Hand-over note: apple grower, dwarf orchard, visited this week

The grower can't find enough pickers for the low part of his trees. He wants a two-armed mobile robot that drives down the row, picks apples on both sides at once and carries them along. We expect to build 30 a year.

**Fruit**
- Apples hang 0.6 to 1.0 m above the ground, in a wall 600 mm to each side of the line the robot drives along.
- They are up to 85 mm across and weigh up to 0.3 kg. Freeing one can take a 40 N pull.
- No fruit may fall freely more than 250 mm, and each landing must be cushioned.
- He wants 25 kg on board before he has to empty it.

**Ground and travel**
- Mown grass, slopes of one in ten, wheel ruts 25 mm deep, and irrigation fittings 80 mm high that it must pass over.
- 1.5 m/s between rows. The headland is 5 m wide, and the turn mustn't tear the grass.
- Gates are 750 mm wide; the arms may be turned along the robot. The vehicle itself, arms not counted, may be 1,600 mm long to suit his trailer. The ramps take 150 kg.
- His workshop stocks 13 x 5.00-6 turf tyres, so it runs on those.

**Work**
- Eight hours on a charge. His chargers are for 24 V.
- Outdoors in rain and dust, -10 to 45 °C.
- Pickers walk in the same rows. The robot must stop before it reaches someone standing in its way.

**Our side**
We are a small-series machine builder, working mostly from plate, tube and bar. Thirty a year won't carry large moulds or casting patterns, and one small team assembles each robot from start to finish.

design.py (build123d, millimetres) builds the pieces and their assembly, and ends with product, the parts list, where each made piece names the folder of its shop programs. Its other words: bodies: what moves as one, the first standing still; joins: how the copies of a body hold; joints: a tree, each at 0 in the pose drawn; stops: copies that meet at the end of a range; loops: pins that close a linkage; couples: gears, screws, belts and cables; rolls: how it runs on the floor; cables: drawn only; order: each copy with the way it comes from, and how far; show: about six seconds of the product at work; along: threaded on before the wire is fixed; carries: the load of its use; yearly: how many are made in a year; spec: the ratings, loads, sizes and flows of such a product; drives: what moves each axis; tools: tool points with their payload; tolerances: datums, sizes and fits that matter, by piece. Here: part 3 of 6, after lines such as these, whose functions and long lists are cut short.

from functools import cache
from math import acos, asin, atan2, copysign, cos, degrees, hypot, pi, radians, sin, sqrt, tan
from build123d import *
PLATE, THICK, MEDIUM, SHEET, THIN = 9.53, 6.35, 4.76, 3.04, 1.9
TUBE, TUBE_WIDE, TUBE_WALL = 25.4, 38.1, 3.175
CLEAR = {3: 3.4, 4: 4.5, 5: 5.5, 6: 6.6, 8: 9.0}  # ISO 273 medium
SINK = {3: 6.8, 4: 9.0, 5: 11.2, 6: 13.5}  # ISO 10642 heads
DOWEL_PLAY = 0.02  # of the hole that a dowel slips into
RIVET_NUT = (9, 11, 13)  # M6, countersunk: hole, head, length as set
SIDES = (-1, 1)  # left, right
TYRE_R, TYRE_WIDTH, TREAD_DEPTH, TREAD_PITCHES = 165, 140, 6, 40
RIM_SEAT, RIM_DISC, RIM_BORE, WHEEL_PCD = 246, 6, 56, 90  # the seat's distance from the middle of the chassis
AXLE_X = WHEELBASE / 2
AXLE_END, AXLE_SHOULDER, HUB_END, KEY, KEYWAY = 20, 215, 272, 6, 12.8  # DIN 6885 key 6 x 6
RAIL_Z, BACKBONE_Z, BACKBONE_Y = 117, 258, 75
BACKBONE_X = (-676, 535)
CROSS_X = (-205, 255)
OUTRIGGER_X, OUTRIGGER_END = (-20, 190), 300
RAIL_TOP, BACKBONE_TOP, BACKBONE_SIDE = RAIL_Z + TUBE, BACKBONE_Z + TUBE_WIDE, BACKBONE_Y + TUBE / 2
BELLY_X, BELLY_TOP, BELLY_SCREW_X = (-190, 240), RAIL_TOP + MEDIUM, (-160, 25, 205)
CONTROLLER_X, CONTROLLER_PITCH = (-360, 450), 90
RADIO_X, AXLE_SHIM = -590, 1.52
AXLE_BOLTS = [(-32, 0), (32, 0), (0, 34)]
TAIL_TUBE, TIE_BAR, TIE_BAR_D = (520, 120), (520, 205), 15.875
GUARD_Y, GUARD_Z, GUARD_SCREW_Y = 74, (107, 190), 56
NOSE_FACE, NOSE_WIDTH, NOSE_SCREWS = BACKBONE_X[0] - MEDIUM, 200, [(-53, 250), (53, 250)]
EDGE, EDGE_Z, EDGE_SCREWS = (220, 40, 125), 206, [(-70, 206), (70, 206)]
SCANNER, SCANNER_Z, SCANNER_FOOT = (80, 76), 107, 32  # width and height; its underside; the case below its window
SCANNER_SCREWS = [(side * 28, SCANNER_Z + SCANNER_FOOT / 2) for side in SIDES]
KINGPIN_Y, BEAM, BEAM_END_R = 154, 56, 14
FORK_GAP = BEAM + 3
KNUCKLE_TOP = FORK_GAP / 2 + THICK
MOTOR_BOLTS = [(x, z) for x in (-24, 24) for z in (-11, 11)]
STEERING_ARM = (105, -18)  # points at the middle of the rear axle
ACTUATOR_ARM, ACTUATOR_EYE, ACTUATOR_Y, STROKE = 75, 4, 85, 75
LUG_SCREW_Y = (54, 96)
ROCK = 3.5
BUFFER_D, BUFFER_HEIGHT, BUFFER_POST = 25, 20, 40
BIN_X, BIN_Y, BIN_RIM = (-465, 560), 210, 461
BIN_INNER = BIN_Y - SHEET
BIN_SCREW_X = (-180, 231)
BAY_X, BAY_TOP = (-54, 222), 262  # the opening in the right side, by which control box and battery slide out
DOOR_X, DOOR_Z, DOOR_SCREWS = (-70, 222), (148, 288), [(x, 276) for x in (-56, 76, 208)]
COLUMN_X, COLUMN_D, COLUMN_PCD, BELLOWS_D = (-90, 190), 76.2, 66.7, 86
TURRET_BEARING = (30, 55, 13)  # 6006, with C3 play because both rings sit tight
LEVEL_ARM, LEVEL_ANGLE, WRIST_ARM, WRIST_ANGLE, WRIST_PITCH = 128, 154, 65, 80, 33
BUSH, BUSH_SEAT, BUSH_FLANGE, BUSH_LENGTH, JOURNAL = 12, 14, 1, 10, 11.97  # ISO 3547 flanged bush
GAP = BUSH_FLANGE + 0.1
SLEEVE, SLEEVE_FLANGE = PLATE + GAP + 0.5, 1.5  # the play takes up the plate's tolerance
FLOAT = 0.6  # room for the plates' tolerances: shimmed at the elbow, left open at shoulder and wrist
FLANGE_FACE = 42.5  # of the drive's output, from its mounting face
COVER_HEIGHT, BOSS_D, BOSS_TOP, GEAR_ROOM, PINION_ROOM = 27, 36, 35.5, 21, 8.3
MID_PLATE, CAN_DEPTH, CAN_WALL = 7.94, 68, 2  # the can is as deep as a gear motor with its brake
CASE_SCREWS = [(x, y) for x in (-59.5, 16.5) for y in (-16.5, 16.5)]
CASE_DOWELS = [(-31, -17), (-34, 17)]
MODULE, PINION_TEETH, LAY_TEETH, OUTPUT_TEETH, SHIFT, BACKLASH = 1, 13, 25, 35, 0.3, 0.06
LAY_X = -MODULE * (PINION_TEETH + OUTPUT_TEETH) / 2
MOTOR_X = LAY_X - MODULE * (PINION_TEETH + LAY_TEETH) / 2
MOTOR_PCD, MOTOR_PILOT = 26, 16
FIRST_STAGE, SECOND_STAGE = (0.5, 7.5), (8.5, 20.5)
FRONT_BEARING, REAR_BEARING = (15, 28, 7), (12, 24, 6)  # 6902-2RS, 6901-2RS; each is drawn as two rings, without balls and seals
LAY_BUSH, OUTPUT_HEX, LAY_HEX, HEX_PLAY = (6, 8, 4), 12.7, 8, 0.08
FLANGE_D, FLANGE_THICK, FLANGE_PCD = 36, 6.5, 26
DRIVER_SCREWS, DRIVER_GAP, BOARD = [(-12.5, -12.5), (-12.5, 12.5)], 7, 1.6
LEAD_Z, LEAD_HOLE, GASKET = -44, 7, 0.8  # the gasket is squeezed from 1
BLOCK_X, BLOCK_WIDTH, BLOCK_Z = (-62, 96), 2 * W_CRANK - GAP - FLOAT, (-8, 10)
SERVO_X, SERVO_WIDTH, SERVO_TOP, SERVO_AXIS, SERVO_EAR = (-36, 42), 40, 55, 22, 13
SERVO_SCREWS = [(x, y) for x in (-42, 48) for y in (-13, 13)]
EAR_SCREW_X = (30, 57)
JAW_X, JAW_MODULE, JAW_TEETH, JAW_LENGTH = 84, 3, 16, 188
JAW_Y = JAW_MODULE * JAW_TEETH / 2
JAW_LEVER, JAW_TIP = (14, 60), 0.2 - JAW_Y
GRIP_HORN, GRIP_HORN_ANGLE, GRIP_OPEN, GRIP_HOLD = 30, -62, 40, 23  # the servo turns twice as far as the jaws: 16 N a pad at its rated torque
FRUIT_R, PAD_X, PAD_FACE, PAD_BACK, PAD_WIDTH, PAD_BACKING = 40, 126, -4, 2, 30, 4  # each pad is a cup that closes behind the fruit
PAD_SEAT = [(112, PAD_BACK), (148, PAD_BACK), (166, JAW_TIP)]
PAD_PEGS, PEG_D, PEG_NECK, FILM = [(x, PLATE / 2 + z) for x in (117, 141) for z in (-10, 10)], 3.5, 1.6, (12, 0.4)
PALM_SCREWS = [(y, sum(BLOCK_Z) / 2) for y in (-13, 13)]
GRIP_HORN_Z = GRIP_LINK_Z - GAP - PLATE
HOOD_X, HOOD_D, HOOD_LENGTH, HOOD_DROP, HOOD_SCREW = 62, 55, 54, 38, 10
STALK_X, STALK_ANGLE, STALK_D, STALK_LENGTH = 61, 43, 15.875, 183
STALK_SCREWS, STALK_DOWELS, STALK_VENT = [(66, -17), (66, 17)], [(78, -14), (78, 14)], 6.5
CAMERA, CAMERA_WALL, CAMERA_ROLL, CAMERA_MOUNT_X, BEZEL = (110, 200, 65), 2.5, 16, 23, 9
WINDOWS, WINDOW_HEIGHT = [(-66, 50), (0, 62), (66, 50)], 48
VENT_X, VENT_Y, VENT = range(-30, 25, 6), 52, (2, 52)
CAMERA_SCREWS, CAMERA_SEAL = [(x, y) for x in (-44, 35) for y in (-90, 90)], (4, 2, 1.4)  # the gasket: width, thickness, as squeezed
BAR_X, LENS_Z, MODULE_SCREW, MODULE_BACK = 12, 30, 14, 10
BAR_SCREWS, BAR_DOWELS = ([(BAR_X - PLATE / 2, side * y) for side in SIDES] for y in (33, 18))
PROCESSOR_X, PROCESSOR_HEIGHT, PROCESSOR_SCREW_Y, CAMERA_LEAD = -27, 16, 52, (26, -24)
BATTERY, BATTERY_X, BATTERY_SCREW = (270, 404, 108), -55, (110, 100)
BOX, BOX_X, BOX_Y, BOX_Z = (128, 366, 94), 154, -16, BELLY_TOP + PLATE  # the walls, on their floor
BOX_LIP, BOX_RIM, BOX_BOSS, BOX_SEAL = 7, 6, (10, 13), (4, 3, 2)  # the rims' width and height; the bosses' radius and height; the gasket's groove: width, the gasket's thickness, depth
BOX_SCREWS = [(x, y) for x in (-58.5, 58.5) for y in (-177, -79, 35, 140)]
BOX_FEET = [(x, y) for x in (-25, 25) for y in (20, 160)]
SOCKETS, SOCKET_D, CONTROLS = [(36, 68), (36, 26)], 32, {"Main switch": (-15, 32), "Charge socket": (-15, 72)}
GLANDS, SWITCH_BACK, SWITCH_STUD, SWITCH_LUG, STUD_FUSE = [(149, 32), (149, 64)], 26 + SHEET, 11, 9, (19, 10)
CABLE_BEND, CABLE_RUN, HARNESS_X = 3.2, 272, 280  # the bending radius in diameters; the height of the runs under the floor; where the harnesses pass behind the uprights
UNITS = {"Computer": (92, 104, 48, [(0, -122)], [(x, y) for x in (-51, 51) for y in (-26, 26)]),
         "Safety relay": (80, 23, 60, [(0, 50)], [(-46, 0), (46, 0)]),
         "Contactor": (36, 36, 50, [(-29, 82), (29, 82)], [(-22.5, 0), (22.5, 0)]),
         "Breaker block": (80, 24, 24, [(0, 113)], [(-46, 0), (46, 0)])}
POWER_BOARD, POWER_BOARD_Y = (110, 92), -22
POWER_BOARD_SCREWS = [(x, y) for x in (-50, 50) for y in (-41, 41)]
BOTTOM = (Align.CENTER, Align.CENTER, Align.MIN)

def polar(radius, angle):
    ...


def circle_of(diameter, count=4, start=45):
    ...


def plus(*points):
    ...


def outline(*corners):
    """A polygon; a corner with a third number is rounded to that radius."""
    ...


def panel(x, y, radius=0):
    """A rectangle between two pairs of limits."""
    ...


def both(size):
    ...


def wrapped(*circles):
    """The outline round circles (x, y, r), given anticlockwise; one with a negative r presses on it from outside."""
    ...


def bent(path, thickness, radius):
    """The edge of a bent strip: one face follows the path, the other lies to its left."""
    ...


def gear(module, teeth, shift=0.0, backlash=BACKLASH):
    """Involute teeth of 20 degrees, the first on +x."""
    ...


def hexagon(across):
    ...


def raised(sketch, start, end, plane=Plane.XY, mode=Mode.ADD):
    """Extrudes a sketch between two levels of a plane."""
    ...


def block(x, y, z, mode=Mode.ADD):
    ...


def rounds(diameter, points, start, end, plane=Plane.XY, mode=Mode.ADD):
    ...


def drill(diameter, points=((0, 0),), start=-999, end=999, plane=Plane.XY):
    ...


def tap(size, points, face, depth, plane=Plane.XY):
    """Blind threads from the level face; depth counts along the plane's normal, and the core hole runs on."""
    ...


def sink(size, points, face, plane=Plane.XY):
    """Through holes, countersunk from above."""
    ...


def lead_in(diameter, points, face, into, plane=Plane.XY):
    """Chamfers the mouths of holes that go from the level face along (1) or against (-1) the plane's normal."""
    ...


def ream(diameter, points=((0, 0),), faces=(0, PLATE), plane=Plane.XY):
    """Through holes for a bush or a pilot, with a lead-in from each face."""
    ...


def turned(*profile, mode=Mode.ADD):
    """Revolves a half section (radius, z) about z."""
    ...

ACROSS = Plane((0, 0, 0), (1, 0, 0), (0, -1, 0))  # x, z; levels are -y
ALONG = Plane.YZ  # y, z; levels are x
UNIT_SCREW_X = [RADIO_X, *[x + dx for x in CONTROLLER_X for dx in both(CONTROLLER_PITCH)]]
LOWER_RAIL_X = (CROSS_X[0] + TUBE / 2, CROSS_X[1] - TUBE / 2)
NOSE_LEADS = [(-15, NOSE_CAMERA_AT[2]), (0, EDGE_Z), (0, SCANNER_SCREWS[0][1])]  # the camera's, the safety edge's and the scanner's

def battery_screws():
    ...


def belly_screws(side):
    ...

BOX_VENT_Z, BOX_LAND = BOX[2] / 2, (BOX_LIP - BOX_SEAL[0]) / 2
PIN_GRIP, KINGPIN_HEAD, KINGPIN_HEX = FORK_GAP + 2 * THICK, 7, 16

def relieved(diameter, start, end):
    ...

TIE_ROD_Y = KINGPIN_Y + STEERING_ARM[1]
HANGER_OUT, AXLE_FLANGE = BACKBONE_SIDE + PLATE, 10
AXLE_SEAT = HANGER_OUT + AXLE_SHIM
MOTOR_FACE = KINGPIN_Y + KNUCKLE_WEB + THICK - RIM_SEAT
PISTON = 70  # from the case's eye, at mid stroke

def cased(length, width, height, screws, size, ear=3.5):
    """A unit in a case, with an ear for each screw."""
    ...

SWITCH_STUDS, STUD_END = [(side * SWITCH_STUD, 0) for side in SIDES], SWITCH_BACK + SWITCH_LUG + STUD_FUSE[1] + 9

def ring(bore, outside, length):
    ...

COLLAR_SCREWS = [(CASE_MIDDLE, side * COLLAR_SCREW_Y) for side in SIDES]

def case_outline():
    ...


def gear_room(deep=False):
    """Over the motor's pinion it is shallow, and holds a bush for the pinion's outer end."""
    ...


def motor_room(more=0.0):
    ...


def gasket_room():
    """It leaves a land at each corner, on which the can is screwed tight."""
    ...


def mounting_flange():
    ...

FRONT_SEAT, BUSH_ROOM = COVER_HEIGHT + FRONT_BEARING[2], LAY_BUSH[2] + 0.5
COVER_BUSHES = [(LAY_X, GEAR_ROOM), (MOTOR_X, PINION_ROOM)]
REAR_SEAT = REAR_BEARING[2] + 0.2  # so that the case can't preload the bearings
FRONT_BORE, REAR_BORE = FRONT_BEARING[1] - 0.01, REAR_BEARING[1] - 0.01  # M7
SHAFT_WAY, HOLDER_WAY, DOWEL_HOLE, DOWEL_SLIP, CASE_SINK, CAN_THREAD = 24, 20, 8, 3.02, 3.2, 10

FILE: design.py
def make_gear_cover():
    """Like the can it stands on its corners and squeezes a gasket. Its room is packed with 8 g of EP gear grease, NLGI 1, for life."""
    with BuildPart() as cover:
        raised(case_outline(), 0, COVER_HEIGHT)
        raised(gasket_room(), 0, GASKET, mode=Mode.SUBTRACT)
        rounds(BOSS_D, [(0, 0)], COVER_HEIGHT, BOSS_TOP)
        raised(gear_room(), 0, PINION_ROOM, mode=Mode.SUBTRACT)
        raised(gear_room(deep=True), PINION_ROOM, GEAR_ROOM, mode=Mode.SUBTRACT)
        drill(FRONT_BORE, end=FRONT_SEAT)
        lead_in(FRONT_BORE, [(0, 0)], GEAR_ROOM, 1)
        drill(SHAFT_WAY)
        for x, floor in COVER_BUSHES:
            drill(LAY_BUSH[1], [(x, 0)], end=floor + BUSH_ROOM)
            lead_in(LAY_BUSH[1], [(x, 0)], floor, 1)
        drill(3, CASE_DOWELS, end=DOWEL_HOLE)
        drill(2.8, CASE_DOWELS, end=DOWEL_HOLE + 0.5)
        drill(CLEAR[3], CASE_SCREWS)
        drill(6, CASE_SCREWS, start=COVER_HEIGHT - CASE_SINK)
    return cover.part


def motor_screws():
    return [plus((MOTOR_X, 0), at) for at in circle_of(MOTOR_PCD)]


def make_mid_plate():
    with BuildPart() as plate:
        raised(mounting_flange(), -MID_PLATE, 0)
        drill(REAR_BORE, start=-REAR_SEAT)
        lead_in(REAR_BORE, [(0, 0)], 0, -1)
        drill(HOLDER_WAY)
        drill(LAY_BUSH[1], [(LAY_X, 0)], start=-BUSH_ROOM)  # blind, so that nothing passes to the board
        lead_in(LAY_BUSH[1], [(LAY_X, 0)], 0, -1)
        drill(MOTOR_PILOT, [(MOTOR_X, 0)])
        drill(DOWEL_SLIP, CASE_DOWELS)
        drill(3, DRIVER_SCREWS)
        drill(CLEAR[3], CASE_SCREWS)
        drill(CLEAR[8], COLLAR_SCREWS)
        sink(3, motor_screws(), 0)
    return plate.part


CAN_RIM = -MID_PLATE - GASKET


def make_can_gasket():
    with BuildPart() as gasket:
        raised(motor_room(1.7) - motor_room(), 0, 1)
    return gasket.part


def make_motor_can():
    with BuildPart() as can:
        raised(case_outline(), -MID_PLATE - CAN_DEPTH, -MID_PLATE)
        raised(gasket_room(), CAN_RIM, 0, mode=Mode.SUBTRACT)
        raised(motor_room(), CAN_WALL - MID_PLATE - CAN_DEPTH, 0, mode=Mode.SUBTRACT)
        tap(3, CASE_SCREWS, -MID_PLATE, -CAN_THREAD)
        drill(LEAD_HOLE, [(0, LEAD_Z)], 0, 50, ALONG)
    return can.part


STUB = 2 * PLATE + GAP + 0.1
SHAFT_END = 0.2 - REAR_BEARING[2]
FRONT_JOURNAL, REAR_JOURNAL = FRONT_BEARING[0] + 0.006, REAR_BEARING[0] + 0.006  # k5
HEX_LEAD = SECOND_STAGE[0] + 1.7  # the end of the chamfer that leads the wheel onto its hexagon


def make_output_shaft():
    front, rear, face = FRONT_JOURNAL / 2, REAR_JOURNAL / 2, FLANGE_FACE
    with BuildPart() as shaft:
        turned((0, SHAFT_END), (rear - 0.3, SHAFT_END), (rear, SHAFT_END + 0.3), (rear, SECOND_STAGE[0] + 0.2), (front, HEX_LEAD), (front, FRONT_SEAT), (9.25, FRONT_SEAT), (9.25, face - FLANGE_THICK),
               (FLANGE_D / 2, face - FLANGE_THICK), (FLANGE_D / 2, face), (JOURNAL / 2, face), (JOURNAL / 2, face + STUB - 0.4), (JOURNAL / 2 - 0.4, face + STUB), (0, face + STUB))
        raised(panel(both(20), both(20)) - hexagon(OUTPUT_HEX - HEX_PLAY), SECOND_STAGE[0], COVER_HEIGHT + 0.2, mode=Mode.SUBTRACT)
        drill(5, circle_of(FLANGE_PCD), face - FLANGE_THICK, face)
        tap(6, [(0, 0)], SHAFT_END, 12)
        tap(8, [(0, 0)], face + STUB, -13)
    return shaft.part


def make_output_wheel():
    with BuildPart() as wheel:
        raised(gear(MODULE, OUTPUT_TEETH, -SHIFT), *SECOND_STAGE)
        rounds(19, [(0, 0)], SECOND_STAGE[1], COVER_HEIGHT)
        raised(hexagon(OUTPUT_HEX), 0, COVER_HEIGHT, mode=Mode.SUBTRACT)
    return wheel.part


def make_wheel_spacer():
    return ring(12.1, 15.6, SECOND_STAGE[0])


LAY_PLAY, LAY_JOURNAL = 0.1, LAY_BUSH[0] - 0.03


def make_layshaft():
    journal = LAY_JOURNAL / 2
    with BuildPart() as shaft:
        turned((0, -LAY_BUSH[2]), (journal - 0.3, -LAY_BUSH[2]), (journal, 0.3 - LAY_BUSH[2]), (journal, GEAR_ROOM + LAY_BUSH[2] - 0.3), (journal - 0.3, GEAR_ROOM + LAY_BUSH[2]), (0, GEAR_ROOM + LAY_BUSH[2]))
        raised(hexagon(LAY_HEX - HEX_PLAY), LAY_PLAY, FIRST_STAGE[1])
        turned((3.9, LAY_PLAY), (6, LAY_PLAY), (6, LAY_PLAY + 2.1), mode=Mode.SUBTRACT)
        raised(gear(MODULE, PINION_TEETH, SHIFT), FIRST_STAGE[1], SECOND_STAGE[1])
        rounds(9, [(0, 0)], SECOND_STAGE[1], GEAR_ROOM - LAY_PLAY)
    return shaft.part


def make_lay_wheel():
    with BuildPart() as wheel:
        raised(gear(MODULE, LAY_TEETH, -SHIFT), *FIRST_STAGE)
        rounds(13, [(0, 0)], LAY_PLAY, FIRST_STAGE[0])
        raised(hexagon(LAY_HEX), 0, 10, mode=Mode.SUBTRACT)
    return wheel.part


HOLDER_D, HOLDER_HEAD, HOLDER_HEX, HOLDER_RELIEF, MAGNET = 15.5, 6, 13, (4.5, -2, 0), (6, 3)


def make_magnet_holder():
    """Screwed in with thread lock, it clamps the output shaft's bearings and wheel; its head bears on z = 0."""
    with BuildPart() as holder:
        turned((0, -9), (2.4, -9), (3, -8.4), (3, HOLDER_RELIEF[1]), *relieved(*HOLDER_RELIEF), (HOLDER_D / 2, 0), (HOLDER_D / 2, 1), (0, 1))
        raised(hexagon(HOLDER_HEX), 1, HOLDER_HEAD)
        drill(MAGNET[0] + 0.1, start=HOLDER_HEAD - MAGNET[1])
    return holder.part


DRIVER_X, DRIVER_WIDTH = (-23.5, 18), 36


def make_driver_board():
    with BuildPart() as board:
        raised(outline((DRIVER_X[0], -DRIVER_WIDTH / 2, 1), (DRIVER_X[1], -DRIVER_WIDTH / 2, 16), (DRIVER_X[1], DRIVER_WIDTH / 2, 16), (DRIVER_X[0], DRIVER_WIDTH / 2, 1)), 0, BOARD)
        drill(3.2, DRIVER_SCREWS)
    return board.part


def make_gear_motor():
    """From its mounting face: two planetary stages, 30.5 long; a flat outrunner, 20.5; a spring brake, 14."""
    with BuildPart() as motor:
        turned((0, -65), (15, -65), (15, -51), (16, -51), (16, -31), (15.5, -31), (15.5, -30.5), (16, -30.5), (16, 0), (MOTOR_PILOT / 2 - 0.02, 0), (MOTOR_PILOT / 2 - 0.02, 2), (4.05, 2), (4.05, -10), (0, -10))
        drill(3, circle_of(MOTOR_PCD), -6, 0)
    return motor.part

def make_motor_pinion():
    with BuildPart() as pinion:
        rounds(8, [(0, 0)], -9.9, MID_PLATE + 0.3)
        raised(gear(MODULE, PINION_TEETH, SHIFT), MID_PLATE + 0.3, MID_PLATE + FIRST_STAGE[1] + 0.3)
        journal, end = LAY_JOURNAL / 2, MID_PLATE + PINION_ROOM + LAY_BUSH[2]
        turned((0, MID_PLATE + 1), (journal, MID_PLATE + 1), (journal, end - 0.5), (journal - 0.5, end), (0, end))
    return pinion.part


def make_grommet(hole=LEAD_HOLE):
    with BuildPart() as grommet:
        turned((2.25, -CAN_WALL - 1), (hole / 2 - 0.3, -CAN_WALL - 1), (hole / 2 + 0.2, -CAN_WALL), (hole / 2 + 0.2, 0), (hole / 2 + 2, 0), (hole / 2 + 2, 2.5, 1), (2.25, 2.5))
    return grommet.part


# ---------------------------------------------------------------- wrist and gripper

def block_outline():
    return outline((BLOCK_X[0], -BLOCK_WIDTH / 2, 6), (JAW_X - 12, -BLOCK_WIDTH / 2, 5), (JAW_X - 8, -JAW_Y - 11, 4), (BLOCK_X[1], -JAW_Y - 11, 11),
                   (BLOCK_X[1], JAW_Y + 11, 11), (JAW_X - 8, JAW_Y + 11, 4), (JAW_X - 12, BLOCK_WIDTH / 2, 5), (BLOCK_X[0], BLOCK_WIDTH / 2, 6))


def servo_window():
    return panel((SERVO_X[0] - 0.3, SERVO_X[1] + 0.3), both(SERVO_WIDTH + 0.6), 4)


def make_wrist_block():
    with BuildPart() as wrist:
        raised(block_outline(), *BLOCK_Z)
        raised(servo_window(), *BLOCK_Z, mode=Mode.SUBTRACT)
        drill(4, SERVO_SCREWS)
        drill(5, STALK_SCREWS)
        drill(3, STALK_DOWELS)
        drill(8, [(JAW_X, side * JAW_Y) for side in SIDES])
        drill(8, plane=ACROSS)
        drill(5, [(EAR_SCREW_X[0], 0)], plane=ACROSS)
        for side in SIDES:
            tap(5, [(EAR_SCREW_X[1], 0)], side * BLOCK_WIDTH / 2, -side * 8.5, ACROSS)
        tap(3, PALM_SCREWS, BLOCK_X[1], -10, ALONG)
    return wrist.part


def make_wrist_ear():
    """In the gripper's side view."""
    x, y = polar(WRIST_ARM, WRIST_ANGLE - WRIST_PITCH)
    with BuildPart() as ear:
        with BuildSketch():
            add(outline((0, BLOCK_Z[0]), (EAR_SCREW_X[1] + 10, BLOCK_Z[0], 5), (EAR_SCREW_X[1] + 10, BLOCK_Z[1] + 2, 10), (x + 12, y), (x - 10, y + 7), (12, BLOCK_Z[1], 12), (0, BLOCK_Z[1])))
            with Locations((0, 0), (x, y)):
                Circle(13)
        extrude(amount=PLATE)
        drill(8, [(0, 0), (x, y)])
        drill(CLEAR[5], [(x, 0) for x in EAR_SCREW_X])
    return ear.part


def make_clamp_plate():
    with BuildPart() as plate:
        with BuildSketch():
            add(outline((BLOCK_X[0] + 4, -BLOCK_WIDTH / 2, 5), (56, -BLOCK_WIDTH / 2, 5), (64, -11, 6), (HOOD_X + 18, -11, 8), (HOOD_X + 18, 11, 8), (64, 11, 6), (56, BLOCK_WIDTH / 2, 5), (BLOCK_X[0] + 4, BLOCK_WIDTH / 2, 5)))
            add(servo_window(), mode=Mode.SUBTRACT)
        extrude(amount=MEDIUM)
        drill(CLEAR[4], SERVO_SCREWS)
        drill(4, [(HOOD_X + side * HOOD_SCREW, 0) for side in SIDES])
    return plate.part


HORN_SCREWS = circle_of(18, 2, 90)


def make_gripper_servo():
    with BuildPart() as servo:
        raised(panel(SERVO_X, both(SERVO_WIDTH), 4), -36, SERVO_TOP)
        raised(panel((SERVO_X[0] - 11, SERVO_X[1] + 11), both(SERVO_WIDTH - 4), 3), BLOCK_Z[0] - SERVO_EAR, BLOCK_Z[0])
        raised(wrapped((SERVO_AXIS - 24, 0, 9), (SERVO_AXIS, 0, 18)), GRIP_HORN_Z + PLATE + 6.5, -36)
        drill(CLEAR[4], SERVO_SCREWS)
        drill(10.1, [(SERVO_AXIS, 0)], end=-30)
    return servo.part


def make_gripper_servo_output():
    """From the face of its disc."""
    with BuildPart() as output:
        turned((0, 0), (13, 0), (13, 6), (5, 6), (5, -30.1 - GRIP_HORN_Z - PLATE), (0, -30.1 - GRIP_HORN_Z - PLATE))
        drill(4, HORN_SCREWS, 0, 6)
    return output.part


def make_grip_horn():
    with BuildPart() as horn:
        raised(wrapped((0, 0, 15), (GRIP_HORN, 0, 13)), 0, PLATE)
        ream(BUSH_SEAT, [(GRIP_HORN, 0)])
        drill(CLEAR[4], HORN_SCREWS)
    return horn.part


HORN_PIN, JAW_PIN = Vector(SERVO_AXIS, 0) + polar(GRIP_HORN, GRIP_HORN_ANGLE), Vector(JAW_X + JAW_LEVER[0], -JAW_Y - JAW_LEVER[1])
GRIP_LINK = (JAW_PIN - HORN_PIN).length


def make_grip_link():
    with BuildPart() as link:
        raised(wrapped((0, 0, 11), (GRIP_LINK, 0, 11)), 0, PLATE)
        drill(8, [(0, 0), (GRIP_LINK, 0)])
    return link.part


def jaw(driven):
    """It pivots about the origin, with its outer side toward +y; the other jaw is turned over."""
    (start, _), corner, hook = PAD_SEAT
    finger = [(4, -16), (34, -13, 20), (86, -12, 20), (start - 4, PAD_BACK, 2), (*corner, 2), hook, (JAW_LENGTH, JAW_TIP, 2), (JAW_LENGTH, JAW_TIP + 9, 4), (146, 22, 30), (72, 26, 60), (24, 17, 20), (4, 17)]
    with BuildPart() as piece:
        with BuildSketch():
            add(Rot(0, 0, 180 / JAW_TEETH * driven) * gear(JAW_MODULE, JAW_TEETH, backlash=0.35))
            add(outline(*finger))
            if driven:
                add(wrapped((0, 0, 15), (*JAW_LEVER, 13)))
        extrude(amount=PLATE)
        ream(BUSH_SEAT, [(0, 0)] + [JAW_LEVER] * driven)
        # the pad's backing, with the force sensor's recess
        raised(bent(PAD_SEAT, PAD_BACKING, 2), (PLATE - PAD_WIDTH) / 2, (PLATE + PAD_WIDTH) / 2)
        block([PAD_X + x for x in both(FILM[0] + 0.4)], (PAD_BACK - 1, PAD_BACK + FILM[1]), both(99), Mode.SUBTRACT)
        drill(PEG_D + 0.2, PAD_PEGS, -PAD_BACK - PAD_BACKING, 0, ACROSS)
        drill(PEG_D + 2, PAD_PEGS, -PAD_BACK - PAD_BACKING, -PAD_BACK - PEG_NECK, ACROSS)
    return piece.part


def make_driven_jaw():
    return jaw(True)


def make_geared_jaw():
    return jaw(False)


def pad_blank():
    """The pad before its cup is hollowed, with 3 degrees of draft toward its back."""
    (start, _), corner, hook = PAD_SEAT
    draft = (PAD_BACK - JAW_TIP) * tan(radians(3))
    low, high = (PLATE - PAD_WIDTH) / 2, (PLATE + PAD_WIDTH) / 2
    with BuildPart() as blank:
        raised(outline((start - draft, JAW_TIP), hook, (*corner, 2), (start, PAD_BACK)), low, high)
        raised(outline((JAW_TIP, low), (PAD_BACK, low + draft), (PAD_BACK, high - draft), (JAW_TIP, high)), 0, JAW_LENGTH, ALONG, Mode.INTERSECT)
        for x, z in PAD_PEGS:
            with Locations(Pos(x, PAD_BACK, z) * Rot(-90, 0, 0)):
                Cylinder(PEG_D / 2, PEG_NECK, align=BOTTOM)
                with Locations((0, 0, PEG_NECK)):
                    Cone(PEG_D / 2 + 0.5, PEG_D / 2 - 0.5, PAD_BACKING - PEG_NECK, align=BOTTOM)
    return blank.part


def make_jaw_pad():
    """Four barbed pegs snap through the jaw's backing."""
    blank = pad_blank()
    with BuildPart() as pad:
        add(blank)
        with Locations((PAD_X, PAD_FACE - FRUIT_R, PLATE / 2)):
            Sphere(FRUIT_R, rotation=(0, 0, -90), mode=Mode.SUBTRACT)
    return pad.part


def make_force_sensor():
    with BuildPart() as film:
        block([PAD_X + x for x in both(FILM[0])], (PAD_BACK, PAD_BACK + FILM[1]), [PLATE / 2 + z for z in both(PAD_WIDTH)])
    return film.part


def make_palm_sensor():
    """It looks out between the jaws and ranges the fruit."""
    return cased(16, 14, 10, [(y, 0) for y, _ in PALM_SCREWS], 3)


HOOD_FLOOR = 3


def make_sensor_hood():
    """It opens toward +z."""
    with BuildPart() as hood:
        turned((0, 0), (HOOD_D / 2 - 1, 0), (HOOD_D / 2, 1), (HOOD_D / 2, HOOD_LENGTH), (HOOD_D / 2 - 2, HOOD_LENGTH), (HOOD_D / 2 - 2, HOOD_FLOOR), (0, HOOD_FLOOR))
        drill(CLEAR[4], [(side * HOOD_SCREW, 0) for side in SIDES])
        drill(6, [(0, 12)])  # lead
    return hood.part


def make_distance_sensor():
    """It looks down into the trough."""
    with BuildPart() as sensor:
        rounds(44, [(0, 0)], 0, 6)
        rounds(10, [(0, -11), (0, 11)], 6, 12)
        drill(CLEAR[4], [(side * HOOD_SCREW, 0) for side in SIDES])
    return sensor.part


def make_hood_standoff():
    with BuildPart() as standoff:
        raised(hexagon(7), -HOOD_DROP, 0)
        rounds(4, [(0, 0)], 0, 4.5)
        drill(4, start=-HOOD_DROP, end=10 - HOOD_DROP)
    return standoff.part


# ---------------------------------------------------------------- stereo camera

STALK = Pos(STALK_X, 0, BLOCK_Z[1] + THICK) * Rot(0, 90 - STALK_ANGLE, 0)
STALK_TOP = Pos(0, 0, STALK_LENGTH) * Rot(-CAMERA_ROLL, 0, 0)


def make_stalk_foot():
    with BuildPart() as foot:
        raised(panel((45, 86), both(48), 5), 0, THICK)
        drill(CLEAR[5], STALK_SCREWS)
        drill(3 + DOWEL_PLAY, STALK_DOWELS)
        drill(STALK_VENT, [(STALK_X, 0)])  # the anodising bath drains by it
    return foot.part


def make_stalk():
    """Its two mitres aim the camera."""
    with BuildPart() as stalk:
        rounds(STALK_D, [(0, 0)], -STALK_D, STALK_LENGTH + STALK_D)
        drill(STALK_D - 2 * TUBE_WALL)
        split(bisect_by=Plane(Rot(0, STALK_ANGLE - 90, 0)))
        split(bisect_by=Plane(STALK_TOP), keep=Keep.BOTTOM)
    return stalk.part


def make_stalk_head():
    with BuildPart() as head:
        raised(panel((-8, 38), both(80), 5), -MEDIUM, 0)
        drill(CLEAR[4], BAR_SCREWS)
        drill(3 + DOWEL_PLAY, BAR_DOWELS)
        drill(STALK_VENT, [(CAMERA_MOUNT_X, 0)])
        drill(13, [CAMERA_LEAD])
    return head.part


CAMERA_FRONT = CAMERA[0] / 2 - BEZEL  # the seam between shell and bezel


def camera_room(inset=0.0, radius=0):
    """The shell's inside, in plan."""
    inset += CAMERA_WALL
    return panel((inset - CAMERA[0] / 2, CAMERA_FRONT - inset), both(CAMERA[1] - 2 * inset), radius)


def camera_section(inset=0.0):
    return panel(both(CAMERA[1] - 2 * inset), (inset, CAMERA[2] - inset), max(4 - inset, 0))


def camera_windows(start, end):
    for y, size in WINDOWS:
        raised(Pos(y, CAMERA[2] / 2) * panel(both(size), both(WINDOW_HEIGHT), 3), start, end, ALONG, Mode.SUBTRACT)


def make_camera_shell():
    (depth, width, height), wall, (seal, _, squeezed) = CAMERA, CAMERA_WALL, CAMERA_SEAL
    with BuildPart() as shell:
        raised(camera_section(), -depth / 2, CAMERA_FRONT, ALONG)
        chamfer(shell.edges().group_by(Axis.X)[-1], 0.5)
        raised(camera_room(), 0, height - wall, mode=Mode.SUBTRACT)
        camera_windows(0, depth)
        with Locations(*[(x, side * VENT_Y, height) for x in VENT_X for side in SIDES]):
            Box(*VENT, 2 * wall + 1, mode=Mode.SUBTRACT)
        drill(4, [(40, y) for y in both(66)], height - 0.6, height)
        # the ledge that bears on base and gasket, and the screws' bosses
        raised(camera_room() - camera_room(seal + 1.5), SHEET + squeezed, SHEET + 4)
        raised(camera_room(seal + 0.4) - camera_room(seal + 1.5), SHEET, SHEET + squeezed)
        for x, y in CAMERA_SCREWS:
            block((x - 5, x + 5), (y * 0.96, y * 1.03), (SHEET, 20))
            block((x - 5, x + 5), (y, y * 1.09), (SHEET + squeezed, 20))
        drill(2.3, CAMERA_SCREWS, 0, SHEET + 10)
    return shell.part


def make_camera_bezel():
    with BuildPart() as bezel:
        raised(camera_section(), CAMERA_FRONT, CAMERA[0] / 2, ALONG)
        fillet(bezel.edges().group_by(Axis.X)[-1], 1.5)
        chamfer(bezel.edges().group_by(Axis.X)[0], 0.5)
        camera_windows(0, CAMERA[0])
        raised(camera_section(4.2), 0, CAMERA_FRONT + 2.1, ALONG, Mode.SUBTRACT)  # the pane's seat
    return bezel.part


def make_camera_window():
    with BuildPart() as pane:
        raised(camera_section(4.5), CAMERA_FRONT, CAMERA_FRONT + 2, ALONG)
    return pane.part


def make_vent_membrane():
    with BuildPart() as membrane:
        raised(panel((VENT_X[0] - 6, VENT_X[-1] + 6), both(VENT[1] + 10), 4), -0.3, 0)
    return membrane.part


def make_camera_gasket():
    with BuildPart() as gasket:
        raised(camera_room(0.3, 2) - camera_room(CAMERA_SEAL[0]), 0, CAMERA_SEAL[1])
    return gasket.part


def make_camera_base():
    with BuildPart() as base:
        raised(camera_room(0.3, 2), 0, SHEET)
        drill(CLEAR[3], CAMERA_SCREWS + BAR_DOWELS)
        drill(CLEAR[4], BAR_SCREWS)
        drill(3, [(PROCESSOR_X, side * PROCESSOR_SCREW_Y) for side in SIDES])
        drill(LEAD_HOLE, [CAMERA_LEAD])
    return base.part


def make_optical_bar():
    """Its x lies across the camera, its y upward."""
    with BuildPart() as bar:
        with BuildSketch():
            add(panel(both(172), (SHEET, LENS_Z + 17), 3))
        extrude(amount=PLATE)
        ream(20, [(y, LENS_Z) for y, _ in WINDOWS])
        tap(3, [(y + side * MODULE_SCREW, LENS_Z) for y, _ in WINDOWS for side in SIDES], 0, PLATE - 1)
        tap(4, [(y, PLATE / 2) for _, y in BAR_SCREWS], -SHEET, -10, ACROSS)
        drill(3, [(y, PLATE / 2) for _, y in BAR_DOWELS], -SHEET, -SHEET - 8, ACROSS)
    return bar.part


def make_camera_module(lens):
    """It looks along +z, from the face that lies on the bar."""
    with BuildPart() as module:
        block(both(36), both(28), (-4, 0))
        block(both(20), both(24), (-MODULE_BACK, -4))
        rounds(19.9, [(0, 0)], 0, PLATE)
        rounds(18, [(0, 0)], PLATE, lens)
        drill(14, start=lens - 2, end=lens)
        drill(CLEAR[3], [(side * MODULE_SCREW, 0) for side in SIDES])
    return module.part


def make_camera_processor():
    return cased(92, 38, PROCESSOR_HEIGHT, [(side * PROCESSOR_SCREW_Y, 0) for side in SIDES], 3, 3)


# ---------------------------------------------------------------- standard parts

HEADS = {"ISO4762": {3: (5.5, 3), 4: (7, 4), 5: (8.5, 5), 6: (10, 6), 8: (13, 8)},
         "ISO7380": {3: (5.7, 1.65), 4: (7.6, 2.2), 5: (9.5, 2.75), 6: (10.5, 3.3), 8: (14, 4.4)},
         "TAPPING": {2.9: (5.5, 2), 4.8: (9.1, 3.3)}}
SOCKET = {2.9: 2, 3: 2, 4: 2.5, 4.8: 3, 5: 3, 6: 4, 8: 5}


def make_screw(standard, size, length):
    with BuildPart() as screw:
        top = 0
        if standard == "ISO10642":
            turned((0, 0), (SINK[size] / 2 - 0.05, 0), (size / 2, (size - SINK[size]) / 2 + 0.05), (size / 2, -length), (0, -length))
        elif standard == "ISO4026":
            rounds(size, [(0, 0)], -length, 0)
        else:
            head, top = HEADS[standard][size]
            crown = [(head / 2, top, size / 12)] if standard == "ISO4762" else [(head / 2, top * 0.2), (head * 0.36, top, top * 0.9)]
            turned((0, -length), (size / 2, -length), (size / 2, 0), (head / 2, 0), *crown, (0, top))
        raised(hexagon(SOCKET[size]), top - size / 4, top, mode=Mode.SUBTRACT)
    return screw.part


def make_nut(size, across, height, dome=0):
    with BuildPart() as nut:
        raised(hexagon(across), 0, height)
        if dome:
            turned((0, height), (across * 0.475, height), (across * 0.475, dome, across * 0.47), (0, dome))
        drill(size, end=dome * 0.6 or height)
    return nut.part


def make_bush(length=BUSH_LENGTH):
    """The flange lies from z = 0 upward, the body below it; it is sold 0.07 over its seat, which closes its bore by as much."""
    inner, outer, end = BUSH / 2 + 0.06, BUSH_SEAT / 2 + 0.035, BUSH_FLANGE - length
    with BuildPart() as bush:
        turned((inner, BUSH_FLANGE - 0.3), (inner + 0.3, BUSH_FLANGE), (10, BUSH_FLANGE), (10, 0), (outer, 0), (outer, end + 0.5), (outer - 0.3, end), (inner + 0.3, end), (inner, end + 0.3))
    return bush.part


def make_turret_bearing_outer():
    with BuildPart() as outer:
        bore, outside, width = TURRET_BEARING
        turned((19.2, 0.6), (24, 0.6), (24, 0), (outside / 2, 0, 1), (outside / 2, width, 1), (24, width), (24, width - 0.6), (19.2, width - 0.6))
    return outer.part


def make_locknut():
    """DIN 981 KM6."""
    with BuildPart() as nut:
        turned((15, 0), (19, 0), (22.5, 2), (22.5, 7), (15, 7))
        with PolarLocations(22.5, 4):
            Box(4, 5, 20, mode=Mode.SUBTRACT)
    return nut.part


def make_gland():
    with BuildPart() as gland:
        turned((4.5, -8), (8, -8), (8, 0), (7.6, 0), (7.6, 7), (10.6, 7), (10.6, 20), (7.6, 25), (4.5, 25))
        raised(hexagon(19), 0, 3.5)
        drill(9)
    return gland.part


def make_rivet_nut():
    hole, head, length = RIVET_NUT
    with BuildPart() as nut:
        turned((3.3, 0), (head / 2, 0), (hole / 2, (hole - head) / 2), (hole / 2, 0.5 - length), (hole / 2 - 0.5, -length), (3, -length), (3, -4.5), (3.3, -4.5))
    return nut.part


def make_insert(size, length):
    with BuildPart() as insert:
        rounds(size + 1, [(0, 0)], -length, 0)
        drill(size)
    return insert.part


def make_race(bore, outside, width, edge=0.3):
    with BuildPart() as race:
        add(ring(bore, outside, width))
        chamfer(race.edges().filter_by(GeomType.CIRCLE), edge)
    return race.part


def make_pin(diameter, length):
    with BuildPart() as pin:
        rounds(diameter, [(0, 0)], 0, length)
        chamfer(pin.edges().filter_by(GeomType.CIRCLE), 0.3)
    return pin.part


# ---------------------------------------------------------------- putting it together

PLACES, BODIES, JOINS, JOINTS, LOOPS, COUPLES, STOPS, DRIVES, TOOLS, CABLES = {}, {"chassis": []}, [], [], [], [], [], [], [], []
STANCE = Rot(0, 0, -90)  # sizes and places are in the chassis's own axes; it stands with its tail toward -y
UP, DOWN, OVER = (0, 0, 1), (0, 0, -1), Rot(180, 0, 0)
PIVOT_SCREW, LONG_PIVOT_SCREW, TURN_LUG = "Button screw M8x22, thread lock", "Button screw M8x45, thread lock", "Cap screw M8x10, thread lock"


def numbers(vector):
    return [round(value, 4) + 0.0 for value in vector]


def point(place, *offset):
    return numbers((place * Pos(*offset) if offset else place).position)


def way(place, direction=UP):
    return numbers((place * Pos(*direction)).position - place.position)


def facing(at, z, x=None):
    return Plane(at, x_dir=x or ((0, 1, 0) if z[0] else (1, 0, 0)), z_dir=z).location


def stood(vector):
    return point(STANCE, *vector)


def put(piece, place, body="chassis"):
    """Adds a copy, and gives its name."""
    PLACES.setdefault(piece, []).append(STANCE * place)
    BODIES.setdefault(body, []).append(name := f"{piece}-{len(PLACES[piece])}")
    return name


def last(piece):
    return f"{piece}-{len(PLACES[piece])}"


def step(copies, direction=None, travel=60):
    return {"put": copies, "from": stood(direction), "travel": travel} if direction else {"put": copies}


def fit(piece, places, body="chassis", travel=50, direction=UP, join=None):
    """One step: copies that come in along their own direction; join: (kind, the copies that they are joined to)."""
    places = places if isinstance(places, list) else [places]
    copies = [put(piece, place, body) for place in places]
    if join:
        JOINS.extend([copy, other, join[0]] for copy in copies for other in join[1:])
    return step(copies, way(places[0], direction), travel)


def unit(direction, travel, *parts):
    """One step for the parts (piece, place, body) of a bought unit."""
    return step([put(*part) for part in parts], direction, travel)


def group(name, steps, direction, travel):
    return [{"group": name, "steps": [step(steps[0]["put"]), *steps[1:]]}, step(["@" + name], direction, travel)]


def over(place, points, z=0.0):
    return [place * Pos(*at, z) for at in points]


def under(place, points, z=0.0):
    return [place * Pos(*at, z) * OVER for at in points]


def hinge(name, on, moves, place, axis=None, **more):
    JOINTS.append({"name": name, "type": "hinge", "on": on, "moves": moves, "at": point(STANCE * place), "axis": stood(axis or way(place)), **more})


def loop(first, second, place):
    LOOPS.append({"between": [first, second], "at": point(STANCE * place), "axis": way(STANCE * place)})


def drive(joint, by, rated, peak, speed, brake, **more):
    DRIVES.append({"joint": joint, "by": by, "rated": rated, "peak": peak, "speed": speed, "brake": brake, **more})


def cable(diameter, *corners, finish="black rubber"):
    """corners: points on the chassis, or (body, point); each is rounded to the cable's bending radius."""
    corners = [entry if isinstance(entry[0], str) else ("chassis", entry) for entry in corners]
    points = [Vector(*at) for _, at in corners]
    legs = [b - a for a, b in zip(points, points[1:])]
    setbacks = [0, *[max(CABLE_BEND * diameter * tan(radians(a.get_angle(b)) / 2), diameter) for a, b in zip(legs, legs[1:])], 0]
    through = []
    for k, leg in enumerate(legs):
        onward, share = leg.normalized(), min(1, (leg.length - 1) / (setbacks[k] + setbacks[k + 1] or 1))
        for end, sense in ((k, 1), (k + 1, -1)):
            through.append([corners[end][0], stood(points[end] + onward * sense * share * setbacks[end]), stood(onward)])
    CABLES.append({"d": diameter, "finish": finish, "through": through})


def in_box(x, y, z):
    return BOX_X + x, BOX_Y + y, BOX_Z + z


def harness(k):
    """Where the harness of the arms (0) or the chassis (1) branches, behind the control box."""
    return HARNESS_X, 45, BOX_Z + SOCKETS[k][1]


def bushed(piece, place, body, seats):
    """A link with a bush pressed in over each seat: the face, looking outward, of the plate that it pivots on."""
    steps = [fit(piece, place, body)]
    return steps + [fit("Flanged bush", seat * Pos(0, 0, GAP) * OVER, body, 15, join=("press", last(piece))) for seat in seats]


def pinned(seat, body, screw=PIVOT_SCREW, floats=False):
    return [fit("Long sleeve" if floats else "Pivot sleeve", seat, body, 15), fit(screw, seat * Pos(0, 0, SLEEVE + 2 * FLOAT * floats + SLEEVE_FLANGE), body)]


GUARD, GUARD_SCREWS = ALONG.offset(TAIL_TUBE[0] + TUBE / 2).location, [(side * GUARD_SCREW_Y, TAIL_TUBE[1]) for side in SIDES]
FRAME_SCREW = "Button screw M6x16, nylon patch"


def on_side(side, points, y):
    """Places on a side of the bin, looking outward."""
    return [facing((x, side * y, z), (0, side, 0)) for x, z in points]


def controller_screws(side, ear):
    return [Pos(x, side * BACKBONE_Y, BACKBONE_TOP + ear) for x in UNIT_SCREW_X]


def bin_screws(side, y):
    return on_side(side, [(x, RAIL_Z + TUBE / 2) for x in BIN_SCREW_X], y)


def build_frame():
    along_x = lambda x, y, z: facing((x, y, z), (1, 0, 0))
    across = lambda x, y, z, side=1: facing((x, y, z), (0, side, 0), (0, 0, 1))
    middle = RAIL_Z + TUBE / 2
    steps = [step([put("Cross tube", across(CROSS_X[0], -BIN_INNER, middle))])]
    rails = [put(piece, along_x(LOWER_RAIL_X[0], side * (BIN_INNER - TUBE / 2), middle)) for side, piece in zip(SIDES, ("Left lower rail", "Right lower rail"))]
    steps += [step(rails, UP), step([put("Cross tube", across(CROSS_X[1], -BIN_INNER, middle))], UP)]
    JOINS.extend([rail, cross, "weld"] for rail in rails for cross in ("Cross tube-1", "Cross tube-2"))  # MIG
    for side, rail in zip(SIDES, rails):
        steps.append(fit("Outrigger", [facing((x, side * BIN_INNER, middle), (0, side, 0)) for x in OUTRIGGER_X], join=("weld", rail)))
    for k, x in enumerate(CROSS_X, 1):
        steps.append(fit("Upright", [Pos(x, side * BACKBONE_Y, RAIL_TOP) for side in SIDES], join=("weld", f"Cross tube-{k}")))
    for k, side in enumerate(SIDES, 1):
        steps.append(fit("Backbone", along_x(BACKBONE_X[0], side * BACKBONE_Y, BACKBONE_Z + TUBE_WIDE / 2), direction=(0, 1, 0), join=("weld", f"Upright-{k}", f"Upright-{k + 2}")))
    backbones = ("weld", "Backbone-1", "Backbone-2")
    steps.append(fit("Column seat", [Pos(x, 0, BACKBONE_TOP) for x in COLUMN_X], join=backbones))
    steps.append(fit("Front hanger", [along_x(-AXLE_X + x, 0, TYRE_R) for x in (-FORK_GAP / 2 - THICK, FORK_GAP / 2)], direction=(0, -1, 0), join=backbones))
    steps.append(fit("Nose plate", ALONG.offset(NOSE_FACE).location, direction=DOWN, join=backbones))
    for k, level in enumerate((BACKBONE_SIDE, -HANGER_OUT), 1):
        steps.append(fit("Rear hanger", ACROSS.offset(level).location, direction=(0, -1, 0), join=("weld", f"Backbone-{k}")))
    steps.append(fit("Tail tube", facing((TAIL_TUBE[0], -BACKBONE_SIDE, TAIL_TUBE[1]), (0, 1, 0), (0, 0, -1)), direction=(1, 0, 0), join=("weld", "Rear hanger-1", "Rear hanger-2")))
    # Rivet nuts are upset behind the wall, after coating; they are drawn without that bulge, and listed as crimped
    seats = [("Tail tube-1", over(GUARD, GUARD_SCREWS))]
    for k, (side, rail) in enumerate(zip(SIDES, rails), 1):
        seats += [(f"Backbone-{k}", controller_screws(side, 0)), (rail, over(Pos(), belly_screws(side), RAIL_TOP)), (rail, bin_screws(side, BIN_INNER))]
    steps += [fit("Rivet nut M6", places, travel=15, join=("crimp", wall)) for wall, places in seats]
    return steps + [fit("Belly plate", Pos(0, 0, RAIL_TOP), travel=520, direction=(0, 1, 0)), *[fit("Countersunk screw M6x20, nylon patch", over(Pos(), belly_screws(side), BELLY_TOP)) for side in SIDES]]


def wheel_name(side, end):
    return f"{'left' if side < 0 else 'right'} {end} wheel"


def outward(x, side, y=0.0):
    return facing((x, side * y, TYRE_R), (0, side, 0), DOWN)


def build_rear_axle():
    axle = Pos(AXLE_X, 0, TYRE_R) * ACROSS.location
    steps = [unit(DOWN, 200, ("Transaxle", axle), *[("Half shaft", outward(AXLE_X, side), wheel_name(side, "rear")) for side in SIDES])]
    for k, side in enumerate(SIDES, 1):
        wheel, end = wheel_name(side, "rear"), outward(AXLE_X, side, HUB_END)
        steps += [fit("Axle shim", axle * Pos(0, 0, HANGER_OUT if side < 0 else -AXLE_SEAT), travel=40, direction=(0, 1, 0)),
                  fit("Cap screw M8x20, thread lock", (over if side < 0 else under)(axle, AXLE_BOLTS, -side * (AXLE_SEAT + AXLE_FLANGE)), travel=20),
                  fit("Axle key", outward(AXLE_X, side), wheel, 20, (1, 0, 0)),
                  fit("Rear hub", outward(AXLE_X, side, RIM_SEAT), wheel, 90),
                  fit("Washer M16", end, wheel), fit("Dome nut M16, thread lock", end * Pos(0, 0, 3), wheel)]
        hinge(wheel, "chassis", wheel, end, [0, -1, 0])
        # One motor and one brake serve both rear wheels, through the differential; each is listed with half their torque
        drive(wheel, ["Transaxle-1", f"Half shaft-{k}"], 12.5, 30, 520, True, **({"with": wheel_name(-1, "rear")} if side > 0 else {}))
    return steps + [fit("Tie bar", facing((TIE_BAR[0], -BACKBONE_SIDE, TIE_BAR[1]), (0, 1, 0)), direction=(1, 0, 0)),
                    fit("Washer M8", facing((TIE_BAR[0], BACKBONE_SIDE - 1.6, TIE_BAR[1]), (0, 1, 0)), direction=(1, 0, 0)),
                    *[fit("Button screw M8x20, thread lock", facing((TIE_BAR[0], side * HANGER_OUT, TIE_BAR[1]), (0, side, 0))) for side in SIDES],
                    fit("Rear guard", GUARD), fit(FRAME_SCREW, over(GUARD, GUARD_SCREWS, SHEET))]


def kingpin(middle, body):
    foot = middle * Pos(0, 0, -PIN_GRIP / 2) * OVER
    return [fit("Kingpin", middle * Pos(0, 0, PIN_GRIP / 2), body, 95), fit("Washer M10", foot, body, 25), fit("Lock nut M10", foot * Pos(0, 0, 2), body, 25)]


def steering_pin(seat, body):
    return [*pinned(seat, body, "Button screw M8x30"), fit("Lock nut M8", seat * Pos(0, 0, -THICK) * OVER, body, 15)]


def build_front_axle():
    centre = Pos(-AXLE_X, 0, TYRE_R)
    beam, rocker = centre * Rot(0, 0, 90), facing(point(centre), (-1, 0, 0))
    kingpins = [centre * Pos(0, side * KINGPIN_Y, 0) for side in SIDES]
    hinge("axle rock", "chassis", "front axle", centre, (1, 0, 0), range=[-ROCK, ROCK], holds_by="load")
    steps = [fit("Axle beam", beam, "front axle")]
    steps += [fit("Axle bush", axis * turn * Pos(0, 0, BEAM / 2), "front axle", 15, join=("press", "Axle beam-1")) for axis in (rocker, *kingpins) for turn in (Pos(), OVER)]
    steps += [fit("Actuator lug", centre * Pos(0, 0, BEAM / 2), "front axle"), fit("Button screw M8x20, thread lock", over(centre, [(0, y) for y in LUG_SCREW_Y], BEAM / 2 + THICK), "front axle"),
              *[fit(piece, over(centre, [(0, side * BACKBONE_Y) for side in SIDES], BEAM / 2 + level), "front axle") for piece, level in (("Buffer post", 0), ("Axle buffer", BUFFER_POST))]]
    for side, name, pin in zip(SIDES, ("left", "right"), kingpins):
        body, wheel, seat = f"{name} knuckle", wheel_name(side, "front"), facing((-AXLE_X, side * RIM_SEAT, TYRE_R), (0, side, 0))
        steps += group(body, [fit(body.capitalize(), pin, body), unit(way(seat), 30, ("Hub motor stator", seat, body), ("Hub motor rotor", seat, wheel)),
                              fit("Button screw M8x20, thread lock", under(seat, MOTOR_BOLTS, MOTOR_FACE - THICK), body)], way(seat), 60)
        steps += kingpin(pin, body)
        hinge(f"{name} steer", "front axle", body, pin)
        hinge(wheel, body, wheel, seat, [0, -1, 0])
        drive(wheel, [last("Hub motor stator"), last("Hub motor rotor")], 12.5, 30, 520, True)
    ends = over(centre, [(STEERING_ARM[0], side * TIE_ROD_Y) for side in SIDES], -FORK_GAP / 2)
    steps += group("tie rod", bushed("Tie rod", ends[0] * Pos(0, 0, GAP) * Rot(0, 0, 90), "tie rod", ends), UP, 30)
    steps += steering_pin(ends[0], "left knuckle") + steering_pin(ends[1], "right knuckle")
    lug, arm = centre * Pos(-ACTUATOR_ARM, ACTUATOR_Y, BEAM / 2 + THICK), kingpins[0] * Pos(-ACTUATOR_ARM, ACTUATOR_EYE, KNUCKLE_TOP)
    case = lug * Pos(0, 0, GAP) * Rot(0, 0, -90)
    steps += group("steering actuator", [unit(UP, 30, ("Steering actuator case", case, "actuator case"), ("Steering actuator rod", case, "actuator rod")),
                                         fit("Flanged bush", lug * Pos(0, 0, GAP) * OVER, "actuator case", 15, join=("press", "Steering actuator case-1")),
                                         fit("Flanged bush", arm * Pos(0, 0, GAP) * OVER, "actuator rod", 15, join=("press", "Steering actuator rod-1"))], UP, 30)
    steps += steering_pin(lug, "front axle") + steering_pin(arm, "left knuckle")
    hinge("tie rod", "left knuckle", "tie rod", ends[0])
    hinge("actuator swing", "front axle", "actuator case", lug)
    hinge("steering", "actuator case", "actuator rod", case * Pos(PISTON, 0, PLATE / 2), (0, -1, 0), type="slide", range=list(both(STROKE)))
    loop("tie rod", "right knuckle", ends[1])
    loop("actuator rod", "left knuckle", arm)
    actuator = ["Steering actuator case-1", "Steering actuator rod-1"]
    drive("steering", actuator, 500, 1000, 38, True)  # it has no brake: its screw is self-locking
    STOPS.extend({"joint": "steering", "at": end, "between": actuator} for end in both(STROKE))
    STOPS.extend({"joint": "axle rock", "at": side * ROCK, "between": [f"Axle buffer-{k}", f"Backbone-{k}"]} for k, side in enumerate(SIDES, 1))
    return group("front axle", steps, DOWN, 150) + kingpin(rocker, "chassis")


def build_controllers():
    across = lambda x: Pos(x, 0, BACKBONE_TOP) * Rot(0, 0, 90)
    return [fit("Traction controller", [across(x) for x in CONTROLLER_X]), fit("Radio unit", across(RADIO_X)), *[fit(FRAME_SCREW, controller_screws(side, 5)) for side in SIDES],
            fit("Split grommet", over(ALONG.offset(BACKBONE_X[0]).location, NOSE_LEADS), travel=15, join=("press", "Nose plate-1")),
            fit("Safety edge", Pos(NOSE_FACE, 0, EDGE_Z), direction=(-1, 0, 0)), fit("Safety scanner", Pos(NOSE_FACE, 0, SCANNER_Z), travel=130, direction=(-1, 0, 0)),
            fit(FRAME_SCREW, over(ALONG.offset(BACKBONE_X[0]).location, EDGE_SCREWS + SCANNER_SCREWS))]

def build_bay():
    """The control box is wired on the bench through its open top. Battery and box slide in from the right, and out again with the robot on its wheels."""
    belly, box, (width, length, height) = Pos(0, 0, BELLY_TOP), Pos(BOX_X, BOX_Y, BOX_Z), BOX
    inside = [fit("Control floor", box)]
    for name, (*_, places, screws) in UNITS.items():
        inside += [fit(name, over(box, places)), fit("Button screw M4x8, thread lock", over(box, [plus(at, screw) for at in places for screw in screws], 3.5))]
    board = box * Pos(0, POWER_BOARD_Y, DRIVER_GAP)
    inside += [fit("Board spacer", over(board, POWER_BOARD_SCREWS, -DRIVER_GAP)), fit("Power board", board), fit("Cap screw M3x12, nylon patch", over(board, POWER_BOARD_SCREWS, BOARD))]
    lid, glued, pressed = box * Pos(0, 0, height), ("glue", "Control hood-1"), ("press", "Control hood-1")
    on_end = lambda x, z: box * facing((x, length / 2, z), (0, 1, 0))
    glands, sockets = [box * facing((-width / 2, *at), (-1, 0, 0)) for at in GLANDS], [on_end(*at) for at in SOCKETS]
    behind = lambda places: [place * Pos(0, 0, -SHEET) * OVER for place in places]
    hood = [fit("Control hood", box), *[fit("Insert M4", places, travel=20, join=pressed) for places in (under(box, BOX_SCREWS), over(lid, BOX_SCREWS))],
            fit("Hood gasket", box * Pos(0, 0, BOX_SEAL[2] - BOX_SEAL[1]), travel=10, direction=DOWN, join=glued), fit("Hood gasket", lid * Pos(0, 0, -BOX_SEAL[2]), travel=10, join=glued),
            fit("Vent membrane", box * facing((0, SHEET - length / 2, BOX_VENT_Z), (0, -1, 0)), travel=20, direction=DOWN, join=glued),
            fit("Cable gland", glands), fit("Gland nut", behind(glands), travel=20), fit("Harness socket", sockets),
            {"put": [put("Socket nut", place) for place in behind(sockets)], "path": [stood(move) for move in ((0, -12, 0), (-10, 0, 0), (0, 0, height))]}]
    switch, charge = [on_end(*at) for at in CONTROLS.values()]
    hood += [fit("Charge socket", charge, travel=30), fit("Panel nut", behind([charge]), travel=30)]
    hood += group("main switch", [fit("Main switch", switch), fit("Stud fuse", under(switch, SWITCH_STUDS, -SWITCH_BACK - SWITCH_LUG), travel=25),
                                  fit("Nut M8", under(switch, SWITCH_STUDS, -SWITCH_BACK - SWITCH_LUG - STUD_FUSE[1]), travel=15)], (0, -1, 0), 30)
    hood.append(fit("Panel nut", switch, travel=30))
    inside += group("control hood", hood, UP, 80)
    inside += [fit("Countersunk screw M4x16, thread lock", under(box, BOX_SCREWS, -PLATE)), fit("Control lid", lid), fit("Button screw M4x10, nylon patch", over(lid, BOX_SCREWS, THIN))]
    aft = sum(BAY_X) / 2 - BATTERY_X
    steps = [{"put": [put("Battery", belly * Pos(BATTERY_X, 0, 0))], "path": [stood(move) for move in ((aft, 0, 0), (0, 550, 0))]},
             fit("Button screw M6x12, nylon patch", under(belly, battery_screws(), -MEDIUM))]
    steps += group("control box", inside, (0, 1, 0), 550) + [fit("Button screw M4x10, nylon patch", under(box, BOX_FEET, -PLATE - MEDIUM))]
    return steps + [fit("Harness plug", [place * Rot(0, 0, 90) for place in sockets]), fit("Bay door", ACROSS.offset(-BIN_Y - THIN).location, direction=DOWN), fit(FRAME_SCREW, on_side(1, DOOR_SCREWS, BIN_Y + THIN))]
